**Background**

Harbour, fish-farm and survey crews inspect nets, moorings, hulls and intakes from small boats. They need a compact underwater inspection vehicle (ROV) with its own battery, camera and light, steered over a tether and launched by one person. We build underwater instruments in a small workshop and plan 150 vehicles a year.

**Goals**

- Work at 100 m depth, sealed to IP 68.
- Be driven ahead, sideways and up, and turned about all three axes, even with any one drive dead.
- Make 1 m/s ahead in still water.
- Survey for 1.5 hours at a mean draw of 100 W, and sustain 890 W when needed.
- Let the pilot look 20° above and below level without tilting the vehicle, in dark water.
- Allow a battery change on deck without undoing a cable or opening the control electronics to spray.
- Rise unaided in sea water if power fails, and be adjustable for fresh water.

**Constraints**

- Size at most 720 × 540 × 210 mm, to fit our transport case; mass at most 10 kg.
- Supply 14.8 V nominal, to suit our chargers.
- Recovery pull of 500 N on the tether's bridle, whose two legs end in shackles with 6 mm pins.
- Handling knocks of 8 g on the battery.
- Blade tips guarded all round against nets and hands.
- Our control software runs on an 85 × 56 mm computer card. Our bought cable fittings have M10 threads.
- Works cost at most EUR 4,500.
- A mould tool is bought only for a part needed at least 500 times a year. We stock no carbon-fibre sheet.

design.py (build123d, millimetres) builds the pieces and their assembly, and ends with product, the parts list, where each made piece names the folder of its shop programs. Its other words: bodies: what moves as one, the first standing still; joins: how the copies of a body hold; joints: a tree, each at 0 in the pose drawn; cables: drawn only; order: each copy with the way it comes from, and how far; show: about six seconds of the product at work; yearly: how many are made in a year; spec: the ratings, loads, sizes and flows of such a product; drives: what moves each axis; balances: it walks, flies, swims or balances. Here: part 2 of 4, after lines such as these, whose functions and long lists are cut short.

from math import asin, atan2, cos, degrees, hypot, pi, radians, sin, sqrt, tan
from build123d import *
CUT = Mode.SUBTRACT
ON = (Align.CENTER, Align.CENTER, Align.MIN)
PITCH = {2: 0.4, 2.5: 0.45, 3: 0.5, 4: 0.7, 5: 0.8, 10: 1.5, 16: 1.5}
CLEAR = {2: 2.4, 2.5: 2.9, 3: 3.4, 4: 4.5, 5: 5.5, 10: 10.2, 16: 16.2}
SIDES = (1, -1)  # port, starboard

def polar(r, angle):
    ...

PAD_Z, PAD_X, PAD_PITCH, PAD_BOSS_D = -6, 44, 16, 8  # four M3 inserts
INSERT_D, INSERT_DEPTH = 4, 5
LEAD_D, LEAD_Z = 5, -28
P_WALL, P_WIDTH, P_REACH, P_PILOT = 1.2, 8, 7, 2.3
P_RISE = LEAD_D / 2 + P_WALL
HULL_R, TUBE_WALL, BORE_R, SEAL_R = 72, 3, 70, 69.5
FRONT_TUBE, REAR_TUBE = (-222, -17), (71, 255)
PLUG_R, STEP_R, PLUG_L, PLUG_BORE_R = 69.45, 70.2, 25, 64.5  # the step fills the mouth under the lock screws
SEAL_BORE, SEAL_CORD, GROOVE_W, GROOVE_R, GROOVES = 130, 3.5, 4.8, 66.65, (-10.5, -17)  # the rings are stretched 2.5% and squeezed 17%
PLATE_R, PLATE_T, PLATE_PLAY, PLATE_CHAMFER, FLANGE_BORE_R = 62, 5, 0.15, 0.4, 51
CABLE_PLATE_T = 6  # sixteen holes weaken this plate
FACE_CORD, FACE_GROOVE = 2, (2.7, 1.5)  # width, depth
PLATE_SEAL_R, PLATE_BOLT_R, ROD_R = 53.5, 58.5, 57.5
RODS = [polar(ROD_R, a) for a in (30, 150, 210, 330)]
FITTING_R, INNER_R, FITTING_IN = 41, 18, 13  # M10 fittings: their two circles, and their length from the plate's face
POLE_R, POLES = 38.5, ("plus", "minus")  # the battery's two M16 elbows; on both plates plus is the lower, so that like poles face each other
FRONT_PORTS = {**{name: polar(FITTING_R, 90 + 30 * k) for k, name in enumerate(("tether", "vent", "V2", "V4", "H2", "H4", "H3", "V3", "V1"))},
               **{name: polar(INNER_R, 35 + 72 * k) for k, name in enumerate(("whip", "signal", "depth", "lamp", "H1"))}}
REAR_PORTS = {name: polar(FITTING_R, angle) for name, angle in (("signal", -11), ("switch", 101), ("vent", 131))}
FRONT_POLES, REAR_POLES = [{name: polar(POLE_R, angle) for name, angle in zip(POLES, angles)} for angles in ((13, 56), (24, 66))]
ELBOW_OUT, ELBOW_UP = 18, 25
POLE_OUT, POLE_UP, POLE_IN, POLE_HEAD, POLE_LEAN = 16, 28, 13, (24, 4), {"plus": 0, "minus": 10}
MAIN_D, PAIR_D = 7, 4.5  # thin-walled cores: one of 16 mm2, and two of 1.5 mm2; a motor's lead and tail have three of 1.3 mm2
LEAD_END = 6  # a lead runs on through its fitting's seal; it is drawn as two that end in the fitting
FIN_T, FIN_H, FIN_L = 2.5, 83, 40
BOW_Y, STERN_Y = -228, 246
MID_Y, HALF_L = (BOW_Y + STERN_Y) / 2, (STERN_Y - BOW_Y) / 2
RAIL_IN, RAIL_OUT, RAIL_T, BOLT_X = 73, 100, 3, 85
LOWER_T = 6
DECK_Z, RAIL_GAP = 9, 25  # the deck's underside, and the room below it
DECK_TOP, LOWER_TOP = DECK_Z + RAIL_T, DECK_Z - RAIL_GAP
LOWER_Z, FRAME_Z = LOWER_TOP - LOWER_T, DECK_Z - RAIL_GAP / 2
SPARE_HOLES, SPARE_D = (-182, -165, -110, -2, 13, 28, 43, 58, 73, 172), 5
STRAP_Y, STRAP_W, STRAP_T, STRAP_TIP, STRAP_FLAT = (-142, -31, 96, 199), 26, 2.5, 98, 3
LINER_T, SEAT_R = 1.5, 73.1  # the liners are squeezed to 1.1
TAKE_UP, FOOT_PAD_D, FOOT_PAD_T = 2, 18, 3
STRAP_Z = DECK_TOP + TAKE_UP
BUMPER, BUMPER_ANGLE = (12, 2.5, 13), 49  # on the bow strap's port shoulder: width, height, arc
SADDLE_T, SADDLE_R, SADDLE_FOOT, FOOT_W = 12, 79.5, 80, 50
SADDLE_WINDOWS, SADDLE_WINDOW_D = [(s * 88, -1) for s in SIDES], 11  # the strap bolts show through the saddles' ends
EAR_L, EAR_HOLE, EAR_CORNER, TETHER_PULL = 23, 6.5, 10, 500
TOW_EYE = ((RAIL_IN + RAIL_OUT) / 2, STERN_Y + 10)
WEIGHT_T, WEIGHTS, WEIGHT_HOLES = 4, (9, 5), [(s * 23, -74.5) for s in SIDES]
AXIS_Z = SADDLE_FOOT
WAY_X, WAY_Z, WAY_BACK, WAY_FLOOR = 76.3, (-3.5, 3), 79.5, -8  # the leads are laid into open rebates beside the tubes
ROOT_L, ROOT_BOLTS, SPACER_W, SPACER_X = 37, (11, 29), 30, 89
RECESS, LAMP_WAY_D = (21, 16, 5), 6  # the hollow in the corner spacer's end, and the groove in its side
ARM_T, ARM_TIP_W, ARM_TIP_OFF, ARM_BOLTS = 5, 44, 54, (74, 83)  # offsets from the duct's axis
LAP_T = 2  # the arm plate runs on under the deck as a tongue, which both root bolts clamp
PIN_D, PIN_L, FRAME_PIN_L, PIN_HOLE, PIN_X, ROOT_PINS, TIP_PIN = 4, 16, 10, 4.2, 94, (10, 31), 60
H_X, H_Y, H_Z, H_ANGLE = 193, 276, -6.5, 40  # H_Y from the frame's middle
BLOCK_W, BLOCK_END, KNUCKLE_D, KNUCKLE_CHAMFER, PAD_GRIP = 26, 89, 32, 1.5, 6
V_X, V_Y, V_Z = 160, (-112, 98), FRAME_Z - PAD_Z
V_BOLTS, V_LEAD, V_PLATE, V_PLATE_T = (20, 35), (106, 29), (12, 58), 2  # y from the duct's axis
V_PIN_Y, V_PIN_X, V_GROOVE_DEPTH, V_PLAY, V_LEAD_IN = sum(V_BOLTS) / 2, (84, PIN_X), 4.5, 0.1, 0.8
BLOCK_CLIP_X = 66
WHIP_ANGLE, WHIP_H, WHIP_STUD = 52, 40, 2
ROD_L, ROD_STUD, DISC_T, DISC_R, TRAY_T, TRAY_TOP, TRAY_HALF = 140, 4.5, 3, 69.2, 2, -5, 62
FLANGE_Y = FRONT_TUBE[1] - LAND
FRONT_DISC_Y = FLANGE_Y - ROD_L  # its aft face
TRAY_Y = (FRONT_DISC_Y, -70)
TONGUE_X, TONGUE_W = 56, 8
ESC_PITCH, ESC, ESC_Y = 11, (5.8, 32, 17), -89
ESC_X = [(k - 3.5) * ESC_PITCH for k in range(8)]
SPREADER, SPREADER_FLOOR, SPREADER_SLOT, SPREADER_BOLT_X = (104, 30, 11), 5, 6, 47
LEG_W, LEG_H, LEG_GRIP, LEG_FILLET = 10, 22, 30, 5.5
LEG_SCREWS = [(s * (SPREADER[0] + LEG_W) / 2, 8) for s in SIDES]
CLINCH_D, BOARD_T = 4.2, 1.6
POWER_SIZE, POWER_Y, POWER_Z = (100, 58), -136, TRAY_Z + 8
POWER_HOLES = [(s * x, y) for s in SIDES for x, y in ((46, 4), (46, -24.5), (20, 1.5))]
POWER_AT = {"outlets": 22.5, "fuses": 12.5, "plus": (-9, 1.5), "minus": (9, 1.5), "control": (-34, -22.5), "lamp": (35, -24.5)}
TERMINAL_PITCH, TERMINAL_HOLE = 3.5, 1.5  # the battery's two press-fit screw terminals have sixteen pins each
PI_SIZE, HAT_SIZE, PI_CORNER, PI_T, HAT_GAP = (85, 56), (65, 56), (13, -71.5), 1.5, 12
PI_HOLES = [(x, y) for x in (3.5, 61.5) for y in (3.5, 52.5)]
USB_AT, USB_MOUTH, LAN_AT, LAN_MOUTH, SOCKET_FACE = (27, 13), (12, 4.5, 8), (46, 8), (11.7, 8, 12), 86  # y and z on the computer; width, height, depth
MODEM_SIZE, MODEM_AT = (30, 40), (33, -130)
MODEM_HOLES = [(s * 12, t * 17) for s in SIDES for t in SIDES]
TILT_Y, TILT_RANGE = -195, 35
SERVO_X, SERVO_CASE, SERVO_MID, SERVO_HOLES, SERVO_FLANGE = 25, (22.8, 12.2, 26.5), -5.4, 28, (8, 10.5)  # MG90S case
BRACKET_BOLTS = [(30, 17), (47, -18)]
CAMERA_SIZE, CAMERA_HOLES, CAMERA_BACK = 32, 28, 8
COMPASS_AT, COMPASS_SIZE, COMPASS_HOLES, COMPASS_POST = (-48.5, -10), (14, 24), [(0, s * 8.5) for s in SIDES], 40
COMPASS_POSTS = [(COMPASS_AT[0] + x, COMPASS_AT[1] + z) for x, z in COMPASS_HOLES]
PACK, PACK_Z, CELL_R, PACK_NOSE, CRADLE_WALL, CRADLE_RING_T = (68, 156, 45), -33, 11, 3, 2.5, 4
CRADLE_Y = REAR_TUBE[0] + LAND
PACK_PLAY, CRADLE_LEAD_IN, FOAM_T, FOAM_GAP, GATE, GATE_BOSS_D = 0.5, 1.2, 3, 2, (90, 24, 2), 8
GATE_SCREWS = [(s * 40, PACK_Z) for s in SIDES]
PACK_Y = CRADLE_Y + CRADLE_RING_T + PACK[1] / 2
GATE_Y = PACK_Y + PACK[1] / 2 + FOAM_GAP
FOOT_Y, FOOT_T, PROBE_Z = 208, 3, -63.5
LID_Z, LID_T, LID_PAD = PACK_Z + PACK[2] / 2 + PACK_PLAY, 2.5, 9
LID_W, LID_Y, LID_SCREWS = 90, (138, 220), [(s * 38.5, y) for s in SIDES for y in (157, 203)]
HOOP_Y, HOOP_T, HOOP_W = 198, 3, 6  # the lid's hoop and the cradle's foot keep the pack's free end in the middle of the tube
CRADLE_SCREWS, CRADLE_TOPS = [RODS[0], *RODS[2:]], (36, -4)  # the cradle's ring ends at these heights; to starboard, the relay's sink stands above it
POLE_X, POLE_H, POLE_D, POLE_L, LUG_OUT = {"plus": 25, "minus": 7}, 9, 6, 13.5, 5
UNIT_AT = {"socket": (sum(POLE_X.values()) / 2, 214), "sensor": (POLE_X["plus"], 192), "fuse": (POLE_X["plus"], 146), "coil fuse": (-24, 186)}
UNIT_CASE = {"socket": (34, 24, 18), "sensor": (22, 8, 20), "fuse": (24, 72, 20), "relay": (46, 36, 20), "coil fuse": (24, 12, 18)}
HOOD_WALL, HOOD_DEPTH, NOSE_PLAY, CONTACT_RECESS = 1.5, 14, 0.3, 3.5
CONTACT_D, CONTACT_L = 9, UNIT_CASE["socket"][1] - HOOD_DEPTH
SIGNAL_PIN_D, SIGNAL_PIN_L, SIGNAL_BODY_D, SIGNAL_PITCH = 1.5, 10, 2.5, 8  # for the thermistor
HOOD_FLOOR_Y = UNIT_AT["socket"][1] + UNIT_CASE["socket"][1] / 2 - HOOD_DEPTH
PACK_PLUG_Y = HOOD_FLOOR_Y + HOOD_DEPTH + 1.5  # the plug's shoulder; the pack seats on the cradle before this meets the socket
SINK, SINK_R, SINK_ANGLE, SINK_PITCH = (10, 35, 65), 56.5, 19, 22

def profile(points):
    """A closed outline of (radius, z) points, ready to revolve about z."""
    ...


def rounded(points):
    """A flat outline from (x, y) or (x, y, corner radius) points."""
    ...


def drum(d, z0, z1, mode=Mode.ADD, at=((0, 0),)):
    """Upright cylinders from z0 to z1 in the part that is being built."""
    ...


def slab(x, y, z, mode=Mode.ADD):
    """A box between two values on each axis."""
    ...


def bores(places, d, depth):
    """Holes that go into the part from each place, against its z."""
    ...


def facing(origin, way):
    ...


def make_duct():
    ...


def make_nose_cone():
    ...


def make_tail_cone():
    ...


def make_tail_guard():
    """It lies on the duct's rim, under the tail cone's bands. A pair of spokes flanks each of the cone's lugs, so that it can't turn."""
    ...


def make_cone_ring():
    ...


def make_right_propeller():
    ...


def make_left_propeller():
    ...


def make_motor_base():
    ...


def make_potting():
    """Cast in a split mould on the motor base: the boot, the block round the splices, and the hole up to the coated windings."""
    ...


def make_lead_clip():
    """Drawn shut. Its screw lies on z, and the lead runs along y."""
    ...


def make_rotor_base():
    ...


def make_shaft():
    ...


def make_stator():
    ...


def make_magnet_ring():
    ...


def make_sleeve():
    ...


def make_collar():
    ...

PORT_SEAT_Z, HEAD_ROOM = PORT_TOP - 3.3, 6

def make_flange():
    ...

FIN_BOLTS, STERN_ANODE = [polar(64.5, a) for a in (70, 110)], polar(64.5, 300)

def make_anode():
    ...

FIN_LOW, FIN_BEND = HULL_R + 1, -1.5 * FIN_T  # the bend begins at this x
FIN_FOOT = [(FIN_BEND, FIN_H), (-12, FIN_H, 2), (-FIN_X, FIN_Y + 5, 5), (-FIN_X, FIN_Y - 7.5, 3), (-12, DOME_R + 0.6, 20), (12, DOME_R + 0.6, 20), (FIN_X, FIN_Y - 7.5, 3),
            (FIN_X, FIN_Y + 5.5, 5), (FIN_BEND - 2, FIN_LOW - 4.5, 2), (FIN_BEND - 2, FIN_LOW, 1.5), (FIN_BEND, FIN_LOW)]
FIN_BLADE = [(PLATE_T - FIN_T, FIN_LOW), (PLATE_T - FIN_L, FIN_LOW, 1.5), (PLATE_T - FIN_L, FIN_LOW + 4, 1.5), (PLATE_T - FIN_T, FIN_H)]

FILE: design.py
def make_fin():
    with BuildPart() as fin:
        extrude(Pos(0, 0, PLATE_T) * rounded(FIN_FOOT), FIN_T, dir=(0, 0, 1))
        drum(CLEAR[3], PLATE_T, PLATE_T + FIN_T, CUT, FIN_BOLTS)
        with BuildSketch(Plane.XZ.offset(-FIN_LOW)):
            with Locations((FIN_BEND, PLATE_T - FIN_T)):
                Circle(2 * FIN_T)
                Circle(FIN_T, mode=CUT)
                Rectangle(2 * FIN_T, 2 * FIN_T, align=Align.MIN, mode=Mode.INTERSECT)
        extrude(amount=FIN_LOW - FIN_H)
        extrude(Plane.ZY * rounded(FIN_BLADE), FIN_T / 2, both=True)
    return fin.part


# ======== Fittings through the end plates: M10 and M16, with an O-ring under the head
def fitting_body():
    with BuildSketch() as head:
        RegularPolygon(8, 6, major_radius=False)
    extrude(head.sketch, 6)
    drum(10, -FITTING_IN, 0)
    revolve(profile([(5, 0), (7.6, 0), (7.6, FACE_GROOVE[1]), (5, FACE_GROOVE[1])]), Axis.Z, mode=CUT)


def make_penetrator():
    with BuildPart() as part:
        fitting_body()
        drum(11, 6, 14)
        drum(LEAD_D + 0.4, LEAD_END, 14, CUT)
    return part.part


def make_connector():
    with BuildPart() as part:
        fitting_body()
        revolve(profile([(0, 6), (6, 6), (6, 30), (8, 30), (8, 34), (6.5, 34), (6.5, 39), (7.2, 39), (7.2, 42), (6, 42), (4.5, 52), (0, 52)]), Axis.Z)
        drum(LEAD_D + 0.4, LEAD_END, 52, CUT)
    return part.part


def elbow(way_d=None):
    with BuildPart() as part:
        fitting_body()
        drum(13, 6, ELBOW_OUT)
        with Locations((0, 0, ELBOW_OUT)):
            Sphere(6.8)
        with Locations(facing((0, 0, ELBOW_OUT), (0, 1, 0))):
            Cylinder(5.5, ELBOW_UP, align=ON)
        with Locations(facing((0, 6, ELBOW_OUT), (0, 1, 0))):  # the plug's locking sleeve
            Cylinder(6.5, 6, align=ON)
        if way_d:
            bores([facing((0, ELBOW_UP, ELBOW_OUT), (0, 1, 0))], way_d, 10)
    return part.part


def make_elbow():
    """A penetrator, with no plug: a bent 5 mm copper bar is potted into it, with the link at one end and the inner core at the other."""
    head_d, head_t = POLE_HEAD
    with BuildPart() as part:
        drum(head_d, 0, head_t)
        chamfer(part.edges().sort_by(Axis.Z)[-1], 0.8)
        drum(16, -POLE_IN, 0)
        revolve(profile([(8, 0), (10.6, 0), (10.6, FACE_GROOVE[1]), (8, FACE_GROOVE[1])]), Axis.Z, mode=CUT)
        drum(15, head_t, POLE_OUT)
        with Locations((0, 0, POLE_OUT)):
            Sphere(7.8)
        with Locations(facing((0, 0, POLE_OUT), (0, 1, 0))):
            Cylinder(6.5, 16, align=ON)
        with Locations(facing((0, 13, POLE_OUT), (0, 1, 0))):  # the crimped collar, and the boot above it
            Cylinder(7.3, 3, align=ON)
            Cone(6, 5, POLE_UP - 13, align=ON)
        bores([facing((0, POLE_UP, POLE_OUT), (0, 1, 0))], MAIN_D + 0.2, 10)
    return part.part


def make_signal_elbow():
    return elbow(4)


def make_vent_plug():
    with BuildPart() as part:
        fitting_body()
        drum(15, 6, 12)
        chamfer(part.edges().sort_by(Axis.Z)[-1], 1)
        slab((-8, 8), (-0.8, 0.8), (10.5, 12), CUT)
    return part.part


def make_switch():
    with BuildPart() as part:
        fitting_body()
        drum(16, 6, 11)
        chamfer(part.edges().sort_by(Axis.Z)[-1], 1)
        slab((-7, 7), (-1.5, 1.5), (11, 15))
    return part.part


def make_depth_sensor():
    with BuildPart() as part:
        fitting_body()
        drum(12, 6, 9)
        drum(3.5, 5, 9, CUT)
    return part.part


def make_tether_socket():
    """Its mouth looks up, so that the tether is plugged in from above the housings."""
    return elbow()


def make_whip():
    """Its stud is square to the strap; the rod stands upright."""
    with BuildPart() as whip:
        drum(WHIP_STUD, -STRAP_T, 0)
        drum(6, 0, 2)
        with Locations((0, 0, 3)):
            Sphere(2.6)
        with Locations(facing((0, 0, 3), (-cos(radians(WHIP_ANGLE)), 0, sin(radians(WHIP_ANGLE))))):
            Cylinder(1.5, 8, align=ON)
            Cylinder(0.7, WHIP_H, align=ON)
    return whip.part


# ======== Frame
ROOT_Y = [MID_Y + end * (HALF_L - y) for end in (-1, 1) for y in ROOT_BOLTS]
BRACKET_Y = [y + off for y in V_Y for off in V_BOLTS]
RAIL_HOLES = {CLEAR[5]: STRAP_Y, CLEAR[4]: ROOT_Y, CLEAR[3]: BRACKET_Y}
DECK_OUTLINE = [(RAIL_IN, BOW_Y, 1), (RAIL_OUT, BOW_Y), (RAIL_OUT, STERN_Y), (RAIL_IN, STERN_Y, 1)]
NOTCH_X, NOTCH_W = 80, SADDLE_T + 4  # the lower rail clears each saddle
LOWER_OUTLINE = [*DECK_OUTLINE[:2], *[(x, STERN_Y + EAR_L, EAR_CORNER) for x in (RAIL_OUT, RAIL_IN)],
                 *[(x, y + s * NOTCH_W / 2, r) for y in STRAP_Y[::-1] for x, s, r in ((RAIL_IN, 1, 1), (NOTCH_X, 1, 2.2), (NOTCH_X, -1, 2.2), (RAIL_IN, -1, 1))]]
RAIL_PINS = [*[(PIN_X, y) for y in STRAP_Y], *[(x, y + V_PIN_Y) for y in V_Y for x in V_PIN_X]]


def rail(outline, t, holes):
    with BuildPart() as part:
        extrude(rounded(outline), t / 2, both=True)
        for d, ys in holes.items():
            drum(d, -t, t, CUT, [(BOLT_X, y) for y in ys])
    return part.part


def make_deck_rail():
    return rail(DECK_OUTLINE, RAIL_T, {**RAIL_HOLES, SPARE_D: SPARE_HOLES})


def make_lower_rail():
    with BuildPart() as part:
        add(rail(LOWER_OUTLINE, LOWER_T, RAIL_HOLES))
        drum(PIN_HOLE, -LOWER_T, LOWER_T, CUT, [(PIN_X, MID_Y + end * (HALF_L - y)) for end in (-1, 1) for y in ROOT_PINS])
        drum(PIN_D, -LOWER_T, LOWER_T, CUT, RAIL_PINS)
        drum(EAR_HOLE, -LOWER_T, LOWER_T, CUT, [TOW_EYE])
    return part.part


def on_arm(off, along):
    """A point of the stern port arm, from the frame's middle: off inboard of the duct's axis, along toward its tail cone."""
    (nx, ny), (dx, dy) = polar(1, H_ANGLE), polar(1, H_ANGLE + 90)
    return H_X - off * nx + along * dx, H_Y - off * ny + along * dy


def knee(tip, y):
    return tip[0] - (tip[1] - y) / tan(radians(H_ANGLE)), y


TIP_IN, TIP_OUT = on_arm(ARM_TIP_OFF, -ARM_TIP_W / 2), on_arm(ARM_TIP_OFF, ARM_TIP_W / 2)
ARM_EDGE = [(*knee(TIP_IN, HALF_L - ROOT_L), 6), (*TIP_IN, 2), (*TIP_OUT, 2), (*knee(TIP_OUT, HALF_L), 4)]
ARM_OUTLINE, SEAM_X = [(RAIL_IN, HALF_L, 2), (RAIL_IN, HALF_L - ROOT_L, 2), *ARM_EDGE], RAIL_OUT + 0.3
ARM_HOLES = [on_arm(off, PAD_Z) for off in ARM_BOLTS]
ROOT_HOLES = [(BOLT_X, HALF_L - y) for y in ROOT_BOLTS]
ARM_PINS = [*[(PIN_X, HALF_L - y) for y in ROOT_PINS], on_arm(TIP_PIN, PAD_Z)]


def make_arm_plate():
    with BuildPart() as plate:
        extrude(Pos(0, 0, -LAP_T) * rounded(ARM_OUTLINE), LAP_T + RAIL_T, dir=(0, 0, 1))
        slab((0, SEAM_X), (0, 2 * HALF_L), (0, RAIL_T), CUT)
        drum(CLEAR[4], -LAP_T, RAIL_T, CUT, ARM_HOLES + ROOT_HOLES)
    return plate.part


def make_mirrored_arm_plate():
    with BuildPart() as plate:
        add(make_arm_plate())
        mirror(about=Plane.XZ, mode=Mode.REPLACE)
    return plate.part


def make_lower_arm():
    with BuildPart() as arm:
        extrude(rounded(ARM_OUTLINE), ARM_T / 2, both=True)
        drum(CLEAR[4], -ARM_T, ARM_T, CUT, ARM_HOLES + ROOT_HOLES)
        drum(PIN_D, -ARM_T, ARM_T, CUT, ARM_PINS)
    return arm.part


def dowel(d, length):
    with BuildPart() as pin:
        drum(d, 0, length)
        chamfer(pin.edges().filter_by(GeomType.CIRCLE), d / 10)
    return pin.part


SPACER_H = RAIL_GAP - LAP_T
SPACER_Z = LOWER_TOP + SPACER_H / 2
SPACER_HOLES = {d: [(x - SPACER_X, ROOT_L / 2 - y) for y in ys] for d, x, ys in ((CLEAR[4], BOLT_X, ROOT_BOLTS), (PIN_HOLE, PIN_X, ROOT_PINS))}


def recess_outline():
    with BuildSketch(Plane.XZ.offset(-ROOT_L / 2)) as outline:
        RectangleRounded(*RECESS[:2], 2.2)
    return outline.sketch


def make_corner_spacer():
    """A solid block under the bolts; only its end is hollow like a box section."""
    with BuildPart() as spacer:
        Box(SPACER_W, ROOT_L, SPACER_H)
        extrude(recess_outline(), RECESS[2], mode=CUT)
        bores([facing((-SPACER_W / 2, ROOT_L / 2, 0), (0, 1, 0))], LAMP_WAY_D, ROOT_L)
        for d, at in SPACER_HOLES.items():
            drum(d, -SPACER_H, SPACER_H, CUT, at)
    return spacer.part


# the end block: x runs inboard from the duct's axis, y up from it
BLOCK_LOW, BLOCK_HIGH, KNUCKLE_END = LOWER_Z - H_Z, DECK_Z - LAP_T - H_Z, ARM_TIP_OFF - 0.5
TIP_PIN_AT, TIP_PIN_DEPTH = facing((TIP_PIN, BLOCK_LOW, 0), (0, -1, 0)), PIN_L - ARM_T + 1
BLOCK_CLIP_PILOT = facing((BLOCK_CLIP_X, 0, BLOCK_W / 2), (0, 0, 1))  # through, as the lead passes on either side
PAD_GRID = [(s * PAD_PITCH / 2, t * PAD_PITCH / 2) for s in SIDES for t in SIDES]


def block_section():
    with BuildSketch(Plane.YZ.offset(KNUCKLE_END)) as section:
        with Locations(((BLOCK_LOW + BLOCK_HIGH) / 2, 0)):
            RectangleRounded(BLOCK_HIGH - BLOCK_LOW, BLOCK_W, 3)
    return section.sketch


def make_end_block():
    with BuildPart() as block:
        with BuildSketch(Plane.YZ.offset(PAD_X)):
            Circle(KNUCKLE_D / 2)
        extrude(amount=KNUCKLE_END - PAD_X)
        chamfer(block.faces().sort_by(Axis.X)[0].edges(), KNUCKLE_CHAMFER)
        extrude(block_section(), BLOCK_END - KNUCKLE_END)
        pad = [facing((BLOCK_END, y, z), (1, 0, 0)) for y, z in PAD_GRID]
        bores(pad, CLEAR[3], BLOCK_END - PAD_X)
        bores(pad, HEAD_ROOM, BLOCK_END - PAD_X - PAD_GRIP)
        bores([facing((x, BLOCK_HIGH, 0), (0, 1, 0)) for x in ARM_BOLTS], CLEAR[4], BLOCK_HIGH - BLOCK_LOW)
        bores([TIP_PIN_AT], PIN_HOLE, TIP_PIN_DEPTH)
        bores([BLOCK_CLIP_PILOT], P_PILOT, BLOCK_W)
    return block.part


# the bracket from above: x as on the port side, y from the duct's axis
V_PAD = V_X - PAD_X
# the thruster's lead rises in the open corner behind the pad, where it is clipped to the back face
BRACKET_H, BRACKET_BACK, BRACKET_SIDE = RAIL_GAP - V_PLAY, V_LEAD[1] - P_RISE, V_LEAD[0] - 4.5
BRACKET_OUTLINE = [(V_PAD, -BLOCK_W / 2, 1.5), (V_PAD, BRACKET_BACK, 1), (BRACKET_SIDE, BRACKET_BACK, 4.5), (BRACKET_SIDE, 42, 2), (WAY_BACK, 42, 2),
                   (WAY_BACK, BLOCK_W / 2, 2), (RAIL_OUT + 0.5, BLOCK_W / 2, 4.5), (RAIL_OUT + 0.5, -BLOCK_W / 2, 1.5)]
BRACKET_HOLES, BRACKET_THREAD = [(BOLT_X, y) for y in V_BOLTS], 9
BRACKET_TAPS = [facing((x, y, s * BRACKET_H / 2), (0, 0, s)) for s in SIDES for x, y in BRACKET_HOLES]
BRACKET_CLIP_PILOT, P_DEPTH = facing((V_LEAD[0] + P_REACH, BRACKET_BACK, 0), (0, 1, 0)), 9
V_PLATE_OUTLINE = [(RAIL_IN, V_PLATE[0], 1), (RAIL_OUT + 2, V_PLATE[0], 3), (RAIL_OUT + 2, V_PLATE[1] - 14, 8), (RAIL_OUT - 10, V_PLATE[1], 4), (RAIL_IN, V_PLATE[1], 1)]


def make_thruster_bracket():
    with BuildPart() as bracket:
        extrude(rounded(BRACKET_OUTLINE), BRACKET_H / 2, both=True)
        for s in SIDES:  # both faces alike, as it is turned over for starboard: a lead-in, and the groove for the pins
            face = s * BRACKET_H / 2
            with BuildSketch(Plane.XZ):
                Polygon((WAY_BACK, face - s * V_LEAD_IN), (WAY_BACK + V_LEAD_IN, face), (WAY_BACK, face), align=None)
            extrude(amount=-2 * V_LEAD[1], mode=CUT)
            with BuildSketch(Plane.XY.offset(face)):
                with Locations(((RAIL_IN + PIN_X) / 2, V_PIN_Y)):
                    SlotCenterToCenter(PIN_X - RAIL_IN, PIN_HOLE)
            extrude(amount=-s * V_GROOVE_DEPTH, mode=CUT)
        drum(3 - PITCH[3], -RAIL_GAP, RAIL_GAP, CUT, BRACKET_HOLES)
        bores(BRACKET_TAPS, 3, BRACKET_THREAD)
        bores([BRACKET_CLIP_PILOT], P_PILOT, P_DEPTH)
        pad = [facing((RAIL_OUT - 4, y, z), (-1, 0, 0)) for y, z in PAD_GRID]
        bores(pad, CLEAR[3], V_PAD - RAIL_OUT + 4)
        bores(pad, HEAD_ROOM, V_PAD - RAIL_OUT + 4 - PAD_GRIP)
    return bracket.part


def make_bracket_plate():
    with BuildPart() as plate:
        extrude(rounded(V_PLATE_OUTLINE), V_PLATE_T / 2, both=True)
        drum(CLEAR[3], -V_PLATE_T, V_PLATE_T, CUT, BRACKET_HOLES)
    return plate.part


FOOT = [(-FOOT_W / 2, -SADDLE_FOOT), (FOOT_W / 2, -SADDLE_FOOT), (FOOT_W / 2 + 26, -58), (-FOOT_W / 2 - 26, -58)]
SADDLE_PINS, SADDLE_PIN_DEPTH = [facing((s * PIN_X, LOWER_TOP, 0), (0, -1, 0)) for s in SIDES], FRAME_PIN_L - LOWER_T + 1


def saddle_outline():
    """Seen along the housing, about its axis."""
    with BuildSketch() as outline:
        Circle(SADDLE_R)
        Rectangle(2 * SADDLE_R, SADDLE_R, align=(Align.CENTER, Align.MIN), mode=CUT)
        with Locations((0, FRAME_Z)):
            Rectangle(2 * RAIL_OUT - 1, RAIL_GAP)
        Polygon(*FOOT, align=None)
        Circle(SEAT_R, mode=CUT)
        Rectangle(2 * SEAT_R, SEAT_R, align=(Align.CENTER, Align.MIN), mode=CUT)
        fillet([v for v in outline.vertices() if abs(v.X) < SADDLE_R and v.Y < LOWER_TOP + 0.1], 2.2)
        with Locations((0, WAY_FLOOR)):
            RectangleRounded(2 * WAY_BACK, SADDLE_R, 2.2, align=(Align.CENTER, Align.MIN), mode=CUT)
    return outline.sketch


def make_saddle():
    with BuildPart() as saddle:
        extrude(saddle_outline(), SADDLE_T / 2, both=True)
        bores(SADDLE_PINS, PIN_HOLE, SADDLE_PIN_DEPTH)
        drum(CLEAR[4], -SADDLE_T, SADDLE_T, CUT, WEIGHT_HOLES)
        drum(SADDLE_WINDOW_D, -SADDLE_T, SADDLE_T, CUT, SADDLE_WINDOWS)
        bores([facing((s * BOLT_X, DECK_Z, 0), (0, 1, 0)) for s in SIDES], CLEAR[5], RAIL_GAP)
    return saddle.part


def make_trim_weight():
    with BuildPart() as weight:
        with BuildSketch() as crescent:
            Circle(SADDLE_R)
            Polygon(*FOOT, align=None)
            Circle(SEAT_R, mode=CUT)
            Polygon((0, 0), polar(2 * SADDLE_R, -145), polar(2 * SADDLE_R, -35), align=None, mode=Mode.INTERSECT)
            fillet(crescent.vertices(), 2)
        extrude(amount=WEIGHT_T)
        drum(CLEAR[4], 0, WEIGHT_T, CUT, WEIGHT_HOLES)
    return weight.part


# where the strap's arch ends, from the level, so that its foot lands on its pad; the foot's inside radius is one thickness
STRAP_REACH = SEAT_R + 2 * STRAP_T
STRAP_ANGLE = degrees(asin((STRAP_Z + 2 * STRAP_T) / hypot(STRAP_REACH, STRAP_FLAT)) + atan2(STRAP_FLAT, STRAP_REACH))
STRAP_HEEL = polar(STRAP_REACH, STRAP_ANGLE)[0] + STRAP_FLAT * sin(radians(STRAP_ANGLE))


def strap():
    down = Vector(*polar(STRAP_FLAT, STRAP_ANGLE - 90))
    with BuildPart() as part:
        with BuildSketch(Plane.XZ):
            with BuildLine():
                for r, z, bend in ((SEAT_R, STRAP_Z, 2 * STRAP_T), (SEAT_R + STRAP_T, STRAP_Z + STRAP_T, STRAP_T)):
                    end = Vector(*polar(r, STRAP_ANGLE))
                    ThreePointArc(end, (0, r), (-end.X, end.Y))
                    for s in SIDES:
                        knee_at = (s * (end + down).X, (end + down).Y)
                        Line((s * end.X, end.Y), knee_at)
                        RadiusArc(knee_at, (s * STRAP_HEEL, z), -s * bend)
                        Line((s * STRAP_HEEL, z), (s * STRAP_TIP, z))
                for s in SIDES:
                    Line((s * STRAP_TIP, STRAP_Z), (s * STRAP_TIP, STRAP_Z + STRAP_T))
            make_face()
        extrude(amount=STRAP_W / 2, both=True)
        with BuildSketch():
            SlotOverall(2 * STRAP_TIP, STRAP_W)
        extrude(amount=2 * SEAT_R, mode=Mode.INTERSECT)
        drum(CLEAR[5], STRAP_Z, STRAP_Z + STRAP_T, CUT, [(s * BOLT_X, 0) for s in SIDES])
    return part.part


WHIP_FOOT = Plane((polar(SEAT_R + STRAP_T, WHIP_ANGLE)[0], 0, polar(SEAT_R + STRAP_T, WHIP_ANGLE)[1]),
                  (sin(radians(WHIP_ANGLE)), 0, -cos(radians(WHIP_ANGLE))), (cos(radians(WHIP_ANGLE)), 0, sin(radians(WHIP_ANGLE)))).location


def make_strap():
    return strap()


def make_whip_strap():
    with BuildPart() as part:
        add(strap())
        bores([WHIP_FOOT * Pos(0, 0, 1)], WHIP_STUD, STRAP_T + 2)
    return part.part


def liner(width, first, arc):
    with BuildPart() as part:
        with BuildSketch(Plane.XZ.rotated((0, 0, first))):
            with Locations((HULL_R + LINER_T / 2, 0)):
                Rectangle(LINER_T, width)
        revolve(axis=Axis.Z, revolution_arc=arc)
    return part.part


def make_strap_liner():
    return liner(STRAP_W - 1, 18, 144)


def make_saddle_liner():
    return liner(SADDLE_T, 188, 164)


def make_strap_bumper():
    (wide, high, arc), r = BUMPER, SEAT_R + STRAP_T
    with BuildPart() as bumper:
        revolve(profile([(r, -wide / 2), (r + high, 1.5 - wide / 2), (r + high, wide / 2 - 1.5), (r, wide / 2)]), Axis.Z, arc)
    return bumper.part


# ======== Tray. A disc's x is the vehicle's, its y is up
TONGUES = [(s * TONGUE_X, TRAY_TOP - TRAY_T / 2) for s in SIDES]
TRAY_OUTLINE = [p for s in SIDES for p in [(s * x, y, *r) for x, y, *r in (
    (TONGUE_X - TONGUE_W / 2, TRAY_Y[0]), (TONGUE_X - TONGUE_W / 2, TRAY_Y[0] - DISC_T + 0.3), (TONGUE_X + TONGUE_W / 2, TRAY_Y[0] - DISC_T + 0.3),
    (TONGUE_X + TONGUE_W / 2, TRAY_Y[0]), (TRAY_HALF, TRAY_Y[0]), (TRAY_HALF, TRAY_Y[1], 3))][::s]]
PI_POSTS = [(PI_CORNER[0] - y, PI_CORNER[1] - x) for x, y in PI_HOLES]
MODEM_POSTS = [(MODEM_AT[0] + x, MODEM_AT[1] + y) for x, y in MODEM_HOLES]
POWER_POSTS = [(x, POWER_Y + y) for x, y in POWER_HOLES]

SPREADER_BOLTS = [(s * SPREADER_BOLT_X, ESC_Y) for s in SIDES]
TRAY_WAY, TRAY_WAY_D = (-55, -146), 7


def make_tray_plate():
    with BuildPart() as plate:
        extrude(rounded(TRAY_OUTLINE), TRAY_T, dir=(0, 0, 1))
        drum(CLINCH_D, 0, TRAY_T, CUT, PI_POSTS + MODEM_POSTS + POWER_POSTS)
        drum(CLEAR[3], 0, TRAY_T, CUT, SPREADER_BOLTS)
        drum(TRAY_WAY_D, 0, TRAY_T, CUT, [TRAY_WAY])
    return plate.part


def make_grommet():
    with BuildPart() as grommet:
        drum(TRAY_WAY_D + 3, -1.5, TRAY_T + 1.5)
        revolve(profile([(TRAY_WAY_D / 2, 0), (TRAY_WAY_D, 0), (TRAY_WAY_D, TRAY_T), (TRAY_WAY_D / 2, TRAY_T)]), Axis.Z, mode=CUT)
        drum(4, -1.5, TRAY_T + 1.5, CUT)
    return grommet.part


def make_front_disc():
    with BuildPart() as disc:
        with BuildSketch():
            Circle(DISC_R)
            with Locations(*RODS, *BRACKET_BOLTS, *COMPASS_POSTS):
                Circle(CLEAR[3] / 2, mode=CUT)
            with Locations(*TONGUES):
                Rectangle(TONGUE_W + 0.4, TRAY_T + 0.4, mode=CUT)
            with Locations((-10, 28)):
                RectangleRounded(64, 48, 8, mode=CUT)
            with Locations((-11, -29)):
                RectangleRounded(66, 36, 5, mode=CUT)
        extrude(amount=DISC_T)
    return disc.part


def make_tray_rod():
    with BuildPart() as rod:
        with BuildSketch():
            RegularPolygon(2.75, 6, major_radius=False)
        extrude(amount=ROD_L)
        drum(3, ROD_L - 8, ROD_L, CUT)
        drum(3, -ROD_STUD, 0)
    return rod.part


# the spreader's origin lies under the middle of its comb
LEG_X, LEG_END = SPREADER[0] / 2, FLANGE_Y - ESC_Y
SPREADER_OUTLINE = [(s * x, *rest) for s in SIDES for x, *rest in
                    ((LEG_X + LEG_W, -SPREADER[1] / 2), (LEG_X + LEG_W, LEG_END), (LEG_X, LEG_END), (LEG_X, SPREADER[1] / 2, LEG_FILLET))[::s]]
LEG_HOLES = [facing((x, -SPREADER[1] / 2, z - TRAY_TOP), (0, -1, 0)) for x, z in LEG_SCREWS]
LEG_L = LEG_END + SPREADER[1] / 2


def make_heat_spreader():
    _, length, h = SPREADER
    with BuildPart() as comb:
        extrude(rounded(SPREADER_OUTLINE), LEG_H, dir=(0, 0, 1))
        slab((-LEG_X, LEG_X), (-length, LEG_END), (h, LEG_H), CUT)
        with Locations(*[(x, 0, SPREADER_FLOOR) for x in ESC_X]):
            Box(SPREADER_SLOT, length, h, align=ON, mode=CUT)
        drum(3, 0, h, CUT, [(x, 0) for x, _ in SPREADER_BOLTS])
        bores(LEG_HOLES, CLEAR[3], LEG_L)
        bores(LEG_HOLES, HEAD_ROOM, LEG_L - LEG_GRIP)
    return comb.part


def make_speed_controller():
    with BuildPart() as esc:
        Box(*ESC, align=ON)
        fillet(esc.edges().filter_by(Axis.Y).group_by(Axis.Z)[-1], 1.5)
    return esc.part


def board(size, holes, d, centred, t=BOARD_T):
    with BuildPart() as part:
        with BuildSketch():
            RectangleRounded(*size, 3, align=Align.CENTER if centred else Align.MIN)
        extrude(amount=t)
        drum(d, 0, t, CUT, holes)
    return part.part


def terminal_pins(pole):
    x, y = POWER_AT[pole]
    return [(x + TERMINAL_PITCH * (k % 4 - 1.5), y + TERMINAL_PITCH * (k // 4 - 1.5)) for k in range(16)]


def make_power_board():
    with BuildPart() as part:
        add(board(POWER_SIZE, POWER_HOLES, 3.2, True))
        drum(TERMINAL_HOLE, 0, BOARD_T, CUT, terminal_pins("plus") + terminal_pins("minus"))
    return part.part


def make_controller_board():
    return board(HAT_SIZE, PI_HOLES, 2.7, False)


def plug_nose(at, mouth, mode=Mode.ADD):
    (y, z), (wide, high, deep) = at, mouth
    high -= 0.04 * (mode == CUT)  # the socket's springs grip the plug
    slab((SOCKET_FACE - deep, SOCKET_FACE), (y - wide / 2, y + wide / 2), (z - high / 2, z + high / 2), mode)


def make_computer():
    with BuildPart() as pi_board:
        add(board(PI_SIZE, PI_HOLES, 2.7, False, PI_T))
        for x, y, h in (((66, 86), (38, 54), 13.5), ((69, 86), (20.5, 33.5), 16), ((69, 86), (2.5, 15.5), 16),  # Ethernet and USB
                        ((7, 58), (50, 55), 2.5), ((22, 37), (25, 40), 2.4), ((40, 50), (25, 40), 1.2), ((7, 16), (0, 7), 3.2), ((45, 48), (1, 22), 4),
                        ((0, 3), (15.5, 18.5), 3)):  # antenna socket
            slab(x, y, (PI_T, PI_T + h))
        plug_nose(USB_AT, USB_MOUTH, CUT)
        plug_nose(LAN_AT, LAN_MOUTH, CUT)
    return pi_board.part


def make_camera_plug():
    """Right-angled, so that it stays behind the front disc, out of the cradle's sweep."""
    y, z = USB_AT
    with BuildPart() as plug:
        plug_nose(USB_AT, USB_MOUTH)
        slab((SOCKET_FACE, SOCKET_FACE + 8), (y - 7.5, y + 7.5), (z - 4, z + 10))
    return plug.part


def make_network_plug():
    y, z = LAN_AT
    with BuildPart() as plug:
        plug_nose(LAN_AT, LAN_MOUTH)
        slab((SOCKET_FACE, SOCKET_FACE + 13), (y - 6.5, y + 6.5), (z - 4.5, z + 4.5))
    return plug.part


def make_modem():
    with BuildPart() as modem:
        add(board(MODEM_SIZE, MODEM_HOLES, 2.7, True))
        slab((-8, 8), (-19, -9), (BOARD_T, 10))
        slab((-8, 8), (11, 19), (BOARD_T, 10))
        slab((-6, 6), (-5, 7), (BOARD_T, 3))
    return modem.part


def make_hat_spacer():
    with BuildPart() as spacer:
        drum(5, 0, HAT_GAP)
        drum(2.7, 0, HAT_GAP, CUT)
    return spacer.part


def make_compass():
    with BuildPart() as compass:
        add(board(COMPASS_SIZE, COMPASS_HOLES, 3.2, True))
        slab((-1.5, 1.5), (-1.5, 1.5), (BOARD_T, BOARD_T + 1))
        slab((2, 6.5), (-4, 4), (-4, 0))  # its socket
    return compass.part


def make_compass_post():
    with BuildPart() as post:
        with BuildSketch():
            RegularPolygon(2.75, 6, major_radius=False)
        extrude(amount=COMPASS_POST)
        for z in (0, COMPASS_POST - 8):
            drum(3, z, z + 8, CUT)
    return post.part


def make_leak_probe():
    with BuildPart() as probe:
        Box(20, 8, 4, align=ON)
    return probe.part


# ======== Camera head. Its origin lies on the tilt axis, in the middle of the housing
SERVO_LUGS = [SERVO_MID + s * SERVO_HOLES / 2 for s in SIDES]
HORN_X, CHEEK_X = (SERVO_X - 4, SERVO_X - 2), SERVO_X - 6.5
CAMERA_SCREWS = [(s * CAMERA_HOLES / 2, t * CAMERA_HOLES / 2) for s in SIDES for t in SIDES]
DISC_FACE = FRONT_DISC_Y - DISC_T - TILT_Y
EAR_X, EAR_WALL = SERVO_X + SERVO_FLANGE[1], 7.5


def make_servo_case():
    high, wide, long = SERVO_CASE
    with BuildPart() as case:
        slab((SERVO_X + 4, SERVO_X + long), (-wide / 2, wide / 2), (SERVO_MID - high / 2, SERVO_MID + high / 2))
        slab((SERVO_X + SERVO_FLANGE[0], EAR_X), (-wide / 2, wide / 2), (SERVO_MID - 16.2, SERVO_MID + 16.2))
        with Locations(facing((SERVO_X, 0, 0), (1, 0, 0))):
            Cylinder(5.8, 4, align=ON)
        bores([facing((SERVO_X, 0, 0), (-1, 0, 0))], 4.86, 8)
        bores([facing((EAR_X, 0, z), (1, 0, 0)) for z in SERVO_LUGS], 2.4, 2.5)
    return case.part


def horn(play=0):
    with BuildSketch(Plane.YZ.offset(HORN_X[0])) as arm:
        with Locations((0, -5)):
            SlotCenterToCenter(10, 7 + play, rotation=90)
    return arm.sketch


def make_servo_output():
    with BuildPart() as output:
        extrude(horn(), HORN_X[1] - HORN_X[0])
        with Locations(facing((HORN_X[1], 0, 0), (1, 0, 0))):
            Cylinder(2.4, 9.9, align=ON)
        bores([facing((HORN_X[0], 0, 0), (-1, 0, 0))], 2, 6)
    return output.part


def make_servo_bracket():
    high, wide, _ = SERVO_CASE
    with BuildPart() as bracket:
        slab((SERVO_X, 51), (DISC_FACE - 3, DISC_FACE), (-23, 21))
        slab((EAR_X, EAR_X + EAR_WALL), (-wide / 2, DISC_FACE), (-23, 13))
        fillet(bracket.edges().filter_by(Axis.Z).filter_by_position(Axis.Y, DISC_FACE - 3.1, DISC_FACE - 2.9).filter_by_position(Axis.X, EAR_X - 1, EAR_X + EAR_WALL + 1), 1.5)
        slab((EAR_X, EAR_X + EAR_WALL), (-wide, wide / 2 + 0.3), (SERVO_MID - high / 2 - 0.3, SERVO_MID + high / 2 + 0.3), CUT)
        with Locations(*[facing((x, DISC_FACE, z), (0, -1, 0)) for x, z in BRACKET_BOLTS]):
            Cylinder(3.5, 8, align=ON)
        bores([facing((x, DISC_FACE, z), (0, 1, 0)) for x, z in BRACKET_BOLTS], 2.3, 8)
        bores([facing((EAR_X, 0, z), (-1, 0, 0)) for z in SERVO_LUGS], 1.7, EAR_WALL)
    return bracket.part


def make_camera_cradle():
    half, back = CAMERA_SIZE / 2, CAMERA_BACK + BOARD_T
    with BuildPart() as cradle:
        slab((-half, CHEEK_X), (back + 2.5, back + 5.5), (-half - 1, half + 1))
        slab((-9, 9), (back, back + 6), (-9, 9), CUT)
        slab((CHEEK_X, HORN_X[1] - 0.5), (-7, back + 5.5), (-half - 1, 8))
        extrude(horn(0.5), 3, mode=CUT)
        bores([facing((CHEEK_X, 0, 0), (-1, 0, 0))], CLEAR[2], 4)
        with Locations(*[facing((x, back, z), (0, 1, 0)) for x, z in CAMERA_SCREWS]):
            Cylinder(2.6, 5.5, align=ON)
        bores([facing((x, back, z), (0, -1, 0)) for x, z in CAMERA_SCREWS], 1.7, 5.5)
    return cradle.part


def make_camera():
    """Its z points out of the lens, from the back of its board."""
    with BuildPart() as camera:
        add(board((CAMERA_SIZE, CAMERA_SIZE), CAMERA_SCREWS, 2.4, True))
        slab((-10, 10), (-10, 10), (BOARD_T, 10))
        revolve(profile([(0, 10), (11, 10), (11, 14), (14, 15), (14, 30.5), (12.5, 30.5), (11, 28.5), (6, 29.6), (0, 30)]), Axis.Z)
        slab((-5, 5), (-2.5, 2.5), (-4, 0))
    return camera.part


# ======== Battery housing. x and z as on the vehicle, y from the pack's middle
def pack_outline(grow, y, z=PACK_Z):
    with BuildSketch(Plane.XZ.offset(-y)) as outline:
        with Locations((0, z)):
            RectangleRounded(PACK[0] + 2 * grow, PACK[2] + 2 * grow, CELL_R + grow)
    return outline.sketch


LID_TOP = LID_Z + LID_PAD
POLE_Z = LID_TOP + POLE_H
# x and z of the contacts, from the middle of the socket's underside
POWER_PINS = [(x - UNIT_AT["socket"][0], POLE_H) for x in POLE_X.values()]
SIGNAL_PINS = [(0, POLE_H + s * SIGNAL_PITCH / 2) for s in SIDES]


def make_battery():
    (x, _), (wide, _, high), face = UNIT_AT["socket"], UNIT_CASE["socket"], PACK_PLUG_Y - PACK_Y
    tip, inset = HOOD_FLOOR_Y + 0.5 - PACK_Y, HOOD_WALL + NOSE_PLAY
    with BuildPart() as pack:
        extrude(pack_outline(0, 0, PACK_Z - PACK_PLAY), PACK[1] / 2, both=True)
        chamfer(pack.faces().sort_by(Axis.Y)[0].edges(), PACK_NOSE)
        # its plug stands on the aft end and looks ahead; fingers hook round it to draw the pack out
        slab((x - wide / 2, x + wide / 2), (face, PACK[1] / 2), (PACK_Z, LID_TOP + high))
        slab((x - wide / 2, -25), (PACK[1] / 2 - 4, PACK[1] / 2), (PACK_Z, LID_TOP + high))
        with BuildPart() as nose:
            slab((x - wide / 2 + inset, x + wide / 2 - inset), (tip, face), (LID_TOP + inset, LID_TOP + high - inset))
            chamfer(nose.faces().sort_by(Axis.Y)[0].edges(), 1)
        for spots, d, length in ((POWER_PINS, POLE_D, POLE_L), (SIGNAL_PINS, SIGNAL_PIN_D, SIGNAL_PIN_L)):
            mouths = [facing((x + u, tip, LID_TOP + z), (0, -1, 0)) for u, z in spots]
            bores(mouths, d + 0.8, CONTACT_RECESS)
            bores(mouths, d, length + 1)
    return pack.part


def make_battery_cradle():
    front, rear, side = CRADLE_Y - PACK_Y, GATE_Y - PACK_Y, PACK[0] / 2 + PACK_PLAY
    gate_screws = [facing((x, rear, z), (0, 1, 0)) for x, z in GATE_SCREWS]
    with BuildPart() as cradle:
        extrude(pack_outline(CRADLE_WALL, rear), rear - front)
        slab((-PACK[0] / 2 - CRADLE_WALL, PACK[0] / 2 + CRADLE_WALL), (front, rear), (PACK_Z, LID_Z))
        slab((-HULL_R, HULL_R), (front, rear), (LID_Z, HULL_R), CUT)
        for x, y in LID_SCREWS:
            slab((0, x), (y - PACK_Y - 3.5, y - PACK_Y + 3.5), (LID_Z - 14, LID_Z))
        drum(7, LID_Z - 14, LID_Z, at=[(x, y - PACK_Y) for x, y in LID_SCREWS])
        drum(2.3, LID_Z - 8, LID_Z, CUT, [(x, y - PACK_Y) for x, y in LID_SCREWS])
        slab((GATE_SCREWS[0][0], GATE_SCREWS[1][0]), (rear - 10, rear), (PACK_Z - GATE_BOSS_D / 2, PACK_Z + GATE_BOSS_D / 2))
        with Locations(*gate_screws):
            Cylinder(GATE_BOSS_D / 2, 10, align=(Align.CENTER, Align.CENTER, Align.MAX))
        bores(gate_screws, INSERT_D, INSERT_DEPTH + 1)
        # under a knock, a foot lands on the tube's floor
        with BuildSketch(Plane.XZ.offset(PACK_Y - FOOT_Y)):
            Circle(DISC_R)
            with Locations((0, -HULL_R)):
                Rectangle(50, 40, mode=Mode.INTERSECT)
        extrude(amount=FOOT_T)
        with BuildSketch(Plane.XZ.offset(-front)):
            Circle(PLUG_BORE_R - 0.4)
            Circle(FLANGE_BORE_R, mode=CUT)
            with Locations(*[(s * HULL_R / 2, z) for s, z in zip(SIDES, CRADLE_TOPS)]):
                Rectangle(HULL_R, HULL_R, align=(Align.CENTER, Align.MIN), mode=CUT)
            with Locations(*CRADLE_SCREWS):
                Circle(CLEAR[3] / 2, mode=CUT)
        extrude(amount=-CRADLE_RING_T)
        for y in (-38, -2):
            slab((-HULL_R, HULL_R), (y, y + 28), (PACK_Z - 8, LID_Z - 6), CUT)
            slab((-18, 18), (y, y + 28), (-HULL_R, PACK_Z), CUT)
        # the pocket, and the lead-in at its mouth
        extrude(pack_outline(PACK_PLAY, rear), rear + PACK[1] / 2, mode=CUT)
        slab((-side, side), (-PACK[1] / 2, rear), (PACK_Z, LID_Z), CUT)
        loft([pack_outline(PACK_PLAY + CRADLE_LEAD_IN, rear), pack_outline(PACK_PLAY, rear - 3)], mode=CUT)
        with BuildSketch(Plane.XY.offset(PACK_Z)):
            Polygon((side, rear - 3), (side + CRADLE_LEAD_IN, rear), (-side - CRADLE_LEAD_IN, rear), (-side, rear - 3), align=None)
        extrude(amount=LID_Z - PACK_Z, mode=CUT)
    return cradle.part


def make_battery_gate():
    with BuildPart() as gate:
        with BuildSketch():
            SlotOverall(*GATE[:2])
        extrude(amount=GATE[2])
        drum(CLEAR[3], 0, GATE[2], CUT, [(x, 0) for x, _ in GATE_SCREWS])
    return gate.part


def make_gate_foam():
    with BuildPart() as foam:
        slab((-30, 30), (-7.5, 7.5), (-FOAM_T, 0))
    return foam.part


# the units' places from the lid's underside, and their screws
LID_UNITS = {name: Pos(x, y - PACK_Y, LID_PAD) for name, (x, y) in UNIT_AT.items()}
POWER_SEATS, SIGNAL_SEATS = [[facing((x, HOOD_FLOOR_Y - UNIT_AT["socket"][1], z), (0, 1, 0)) for x, z in pins] for pins in (POWER_PINS, SIGNAL_PINS)]
LID_UNIT_SCREWS = [place * Pos(s * (UNIT_CASE[name][0] / 2 + LUG_OUT), 0, 0) for name, place in LID_UNITS.items() for s in SIDES]


def make_battery_lid():
    with BuildPart() as lid:
        with BuildSketch():
            with Locations((0, sum(LID_Y) / 2 - PACK_Y)):
                RectangleRounded(LID_W, LID_Y[1] - LID_Y[0], 5)
            with Locations((0, 166 - PACK_Y)):
                RectangleRounded(60, 26, 5, mode=CUT)
        extrude(amount=LID_T)
        # with the vehicle on its back or knocked sideways, a hoop lands on the tube's wall; the leads pass through it
        with BuildSketch(Plane.XZ.offset(PACK_Y - HOOP_Y)):
            with Locations((0, -LID_Z)):
                Circle(DISC_R)
            Rectangle(2 * HULL_R, HULL_R, align=(Align.CENTER, Align.MAX), mode=CUT)
            offset(amount=-HOOP_W, mode=CUT)
        extrude(amount=HOOP_T / 2, both=True)
        for place in LID_UNIT_SCREWS:
            drum(8, 0, LID_PAD, at=[(place.position.X, place.position.Y)])
        bores(LID_UNIT_SCREWS, 2.3, LID_PAD - 1)
        drum(CLEAR[3], 0, LID_T, CUT, [(x, y - PACK_Y) for x, y in LID_SCREWS])
    return lid.part


def lugged(name):
    """A case with a screw lug on each side."""
    size = UNIT_CASE[name]
    screw_x = size[0] / 2 + LUG_OUT
    with BuildPart() as unit:
        Box(*size, align=ON)
        fillet(unit.edges().filter_by(Axis.Z), 2)
        slab((-screw_x - 4, screw_x + 4), (-4, 4), (0, 2.5))
        drum(CLEAR[3], 0, 2.5, CUT, [(s * screw_x, 0) for s in SIDES])
    return unit.part


# the sink's z points aft from the flange, and its x away from the housing's axis
SINK_HOLES = [Pos(0, s * SINK_PITCH / 2, SINK[2]) for s in SIDES]
RELAY_SEAT = Plane((-SINK[0] / 2, 0, SINK[2] / 2), (0, 0, 1), (-1, 0, 0)).location
RELAY_THREADS = [RELAY_SEAT * Pos(s * (UNIT_CASE["relay"][0] / 2 + LUG_OUT), 0, 0) for s in SIDES]


def make_relay_sink():
    with BuildPart() as sink:
        Box(*SINK, align=ON)
        bores(SINK_HOLES, CLEAR[3], SINK[2])
        bores(SINK_HOLES, HEAD_ROOM, SINK[2] - LEG_GRIP)
        bores(RELAY_THREADS, 3, SINK[0])
    return sink.part


def make_relay():
    return lugged("relay")


def make_fuse():
    """The link is 41 long with its studs 30 apart; the cover also takes the two ring lugs."""
    return lugged("fuse")


def make_coil_fuse():
    return lugged("coil fuse")


def make_current_sensor():
    with BuildPart() as sensor:
        add(lugged("sensor"))
        bores([facing((0, 5, POLE_H), (0, 1, 0))], 9, 10)
    return sensor.part


def make_pack_socket():
    wide, long, high = UNIT_CASE["socket"]
    with BuildPart() as socket:
        add(lugged("socket"))
        slab((HOOD_WALL - wide / 2, wide / 2 - HOOD_WALL), (long / 2 - HOOD_DEPTH, long / 2), (HOOD_WALL, high - HOOD_WALL), CUT)
        bores(POWER_SEATS, CONTACT_D - 0.04, CONTACT_L)
        bores(SIGNAL_SEATS, SIGNAL_BODY_D - 0.04, CONTACT_L)
    return socket.part


def contact_pin(body_d, d, length):
    with BuildPart() as pin:
        drum(body_d, -CONTACT_L, 0)
        drum(d, 0, length)
        chamfer(pin.edges().sort_by(Axis.Z)[-1], d / 5)
    return pin.part


def make_socket_contact():
    return contact_pin(CONTACT_D, POLE_D, POLE_L)


def make_signal_contact():
    return contact_pin(SIGNAL_BODY_D, SIGNAL_PIN_D, SIGNAL_PIN_L)


# ======== Standard parts
def screw(d, length, head, socket):
    with BuildPart() as part:
        revolve(profile([(0, -length), (0.4 * d, -length), (d / 2, 0.1 * d - length), *head, (0, head[-1][1])]), Axis.Z)
        with BuildSketch(Plane.XY.offset(head[-1][1])):
            RegularPolygon(socket / 2, 6, major_radius=False)
        extrude(amount=-0.35 * d, mode=CUT)
    return part.part


def cap_screw(d, length):
    r = {2: 1.9, 2.5: 2.25, 3: 2.75, 4: 3.5}[d]
    return screw(d, length, [(d / 2, 0), (r, 0), (r, 0.9 * d), (r - 0.1 * d, d)], 0.8 * d)


def button_screw(d, length):
    r, h = 0.95 * d, 0.55 * d
    return screw(d, length, [(d / 2, 0), (r, 0), (r, 0.15 * h), (0.9 * r, 0.4 * h), (0.68 * r, 0.75 * h), (0.41 * r, h)], 0.62 * d)


def tapping_screw(d, length):
    r, h = 0.95 * d, 0.83 * d
    return screw(d, length, [(d / 2, 0), (r, 0), (r, 0.55 * h), (0.65 * r, h)], 0.6 * d)


def hex_bolt(d, length, flats, high):
    with BuildPart() as part:
        with BuildSketch():
            RegularPolygon(flats / 2, 6, major_radius=False)
        extrude(amount=high)
        drum(d, -length, 0)
    return part.part


def nut(d, flats, high, collar=0):
    with BuildPart() as part:
        with BuildSketch():
            RegularPolygon(flats / 2, 6, major_radius=False)
        extrude(amount=high)
        if collar:
            revolve(profile([(0, high), (0.47 * flats, high), (0.4 * flats, high + collar), (0, high + collar)]), Axis.Z)
        drum(d, 0, high + collar, CUT)
    return part.part


def bush(d, bore, z0, z1):
    with BuildPart() as part:
        drum(d, z0, z1)
        drum(bore, z0, z1, CUT)
    return part.part


def set_screw(d, length):
    with BuildPart() as part:
        drum(d, -length, 0)
    return part.part


def o_ring(bore, cord):
    with BuildPart() as ring:
        Torus((bore + cord) / 2, cord / 2)
    return ring.part


def stretched(bore, cord, root):
    """An O-ring as it sits on its groove's root, at the same volume."""
    return o_ring(root, round(cord * sqrt((bore + cord) / (root + cord)), 2))


# ======== Places
UP = Pos(0, 0, AXIS_Z)
FLIP = Rot(180, 0, 0)
CORNERS = [(side, end) for end in (-1, 1) for side in SIDES]  # H1 to H4: bow port, bow starboard, stern port, stern starboard
WAISTS = [(side, y) for y in V_Y for side in SIDES]  # V1 to V4
NAMES = ["H1", "H2", "H3", "H4", "V1", "V2", "V3", "V4"]
RIGHT, LEFT = (0, 3, 4, 7), (1, 2, 5, 6)
LEVEL = [Plane((side * H_X, MID_Y + end * H_Y, AXIS_Z + H_Z), (-side * cos(radians(H_ANGLE)), -end * sin(radians(H_ANGLE)), 0),
               (-side * sin(radians(H_ANGLE)), end * cos(radians(H_ANGLE)), 0)) for side, end in CORNERS]
UPRIGHT = [Plane((side * V_X, y, AXIS_Z + V_Z), (-side, 0, 0), (0, 0, 1)) for side, y in WAISTS]
THRUSTERS = LEVEL + UPRIGHT
UNITS = [plane.location for plane in THRUSTERS]
BLOCKS = [Plane(p.origin + p.z_dir * PAD_Z, p.x_dir, p.x_dir.cross(Vector(0, 0, 1))).location for p in LEVEL]


def across(y, out, z=0, x=0):
    """A place square to the housings, its z toward out (1 aft, -1 ahead) and its y up."""
    return Plane((x, y, AXIS_Z + z), (-out, 0, 0), (0, out, 0)).location


def sided(side, y, z):
    """A flat piece drawn for port, turned over for starboard."""
    return Pos(0, y, AXIS_Z + z) * Rot(0, 0 if side > 0 else 180, 0)


def cornered(side, end, z):
    return sided(side, MID_Y, z) * Rot(0 if end > 0 else 180, 0, 0)


BOW, CABLE_END, BATTERY_END, STERN = ENDS = [across(FRONT_TUBE[0], -1), across(FRONT_TUBE[1], 1), across(REAR_TUBE[0], -1), across(REAR_TUBE[1], 1)]
END_PLATES = [(CABLE_END, CABLE_PLATE_T), (BATTERY_END, PLATE_T)]
CABLE_FACE, BATTERY_FACE = FRONT_TUBE[1] + CABLE_PLATE_T, REAR_TUBE[0] - PLATE_T
FRONT = {name: across(CABLE_FACE, 1, z, x) for name, (x, z) in FRONT_PORTS.items()}
REAR = {name: across(BATTERY_FACE, -1, z, x) for name, (x, z) in REAR_PORTS.items()}
GLANDED = ["H1", "H2", "H3", "H4", "V1", "V3", "V4", "lamp", "whip", "signal"]
FITTINGS = [*FRONT.values(), *REAR.values()]
ELBOWS = [across(face, out, z, x) * Rot(0, 0, out * POLE_LEAN[pole])
          for face, out, poles in ((CABLE_FACE, 1, FRONT_POLES), (BATTERY_FACE, -1, REAR_POLES)) for pole, (x, z) in poles.items()]
ELBOW_GRIPS = [t for _, t in END_PLATES for _ in POLES]
# a corner thruster's clip hangs from its screw on the end block's side; an upright one's lies on its bracket's back face
LEAD_CLIPS = [*[Plane(p.origin + p.x_dir * BLOCK_CLIP_X + p.z_dir * (PAD_Z - BLOCK_W / 2), (0, 0, -1), -p.z_dir).location for p in LEVEL],
              *[sided(side, y, FRAME_Z) * Plane(BRACKET_CLIP_PILOT.position, (-1, 0, 0), (0, 1, 0)).location for side, y in WAISTS]]
COMPASS_Y = FRONT_DISC_Y - DISC_T - COMPASS_POST
COMPASS = across(COMPASS_Y, -1, COMPASS_AT[1], COMPASS_AT[0])
SINK_AT = across(CRADLE_Y, 1) * Rot(0, 0, SINK_ANGLE) * Pos(SINK_R, 0, 0)
PI = Plane((*PI_CORNER, AXIS_Z + TRAY_TOP - 6), (0, -1, 0), (0, 0, -1)).location
HAT = PI * Pos(0, 0, PI_T + HAT_GAP)
MODEM = UP * Pos(*MODEM_AT, TRAY_TOP - 6) * FLIP
POWER = UP * Pos(0, POWER_Y, POWER_Z)
HEAD = UP * Pos(0, TILT_Y, 0)
PACK_AT = UP * Pos(0, PACK_Y, 0)
LID = PACK_AT * Pos(0, 0, LID_Z)
ARM_SPOTS = [(side * x, MID_Y + end * y) for side, end in CORNERS for x, y in ARM_HOLES]
ROOT_SPOTS = [(side * x, MID_Y + end * y) for side, end in CORNERS for x, y in ROOT_HOLES]
PIN_SPOTS = [(side * x, MID_Y + end * y) for side, end in CORNERS for x, y in ARM_PINS]
BRACKET_SPOTS = [(side * x, y + off) for side, y in WAISTS for x, off in BRACKET_HOLES]
STRAP_SPOTS = [(side * BOLT_X, y) for y in STRAP_Y for side in SIDES]
LEAK_Z, WEIGHT_Y, WASHER_T = -57, [y - SADDLE_T / 2 for y in (STRAP_Y[0], STRAP_Y[3])], 0.8

if __name__ == "__main__":
    duct, nose, tail, ring, guard = make_duct(), make_nose_cone(), make_tail_cone(), make_cone_ring(), make_tail_guard()
    right, left, motor_base, rotor_base = make_right_propeller(), make_left_propeller(), make_motor_base(), make_rotor_base()
    shaft, stator, magnets, sleeve, collar = make_shaft(), make_stator(), make_magnet_ring(), make_sleeve(), make_collar()
    insert, grub, m3x10, m3x30 = bush(INSERT_D, 3, -4, 0), set_screw(2.5, 3), cap_screw(3, 10), cap_screw(3, 30)
    block, bracket, bracket_plate, lower_arm = make_end_block(), make_thruster_bracket(), make_bracket_plate(), make_lower_arm()
    arm_plate, mirrored_arm_plate, potting, anode, probe = make_arm_plate(), make_mirrored_arm_plate(), make_potting(), make_anode(), make_leak_probe()
    deck, lower, spacer, saddle, plain_strap = make_deck_rail(), make_lower_rail(), make_corner_spacer(), make_saddle(), make_strap()
    strap_liner, saddle_liner, weight, flange = make_strap_liner(), make_saddle_liner(), make_trim_weight(), make_flange()
    lead_clip, foot_pad, compass_post = make_lead_clip(), bush(FOOT_PAD_D, 5.3, 0, FOOT_PAD_T), make_compass_post()
    elbow_seal, elbow_nut, signal_contact = o_ring(16.5, FACE_CORD), nut(16, 20, 4), make_signal_contact()
    radial_seal, plate_seal, fitting_seal = stretched(SEAL_BORE, SEAL_CORD, 2 * GROOVE_R), o_ring(2 * PLATE_SEAL_R - FACE_CORD, FACE_CORD), o_ring(10.5, FACE_CORD)
    penetrator, power_elbow, vent, thin_nut = make_penetrator(), make_elbow(), make_vent_plug(), nut(10, 16, 5)
    b3x6, b3x8, b3x10, b3x12 = [button_screw(3, n) for n in (6, 8, 10, 12)]
    b4x45, b5x50, h4x60, m3x8, m3x35 = button_screw(4, 45), button_screw(5, 50), hex_bolt(4, 60, 7, 2.8), cap_screw(3, 8), cap_screw(3, 35)
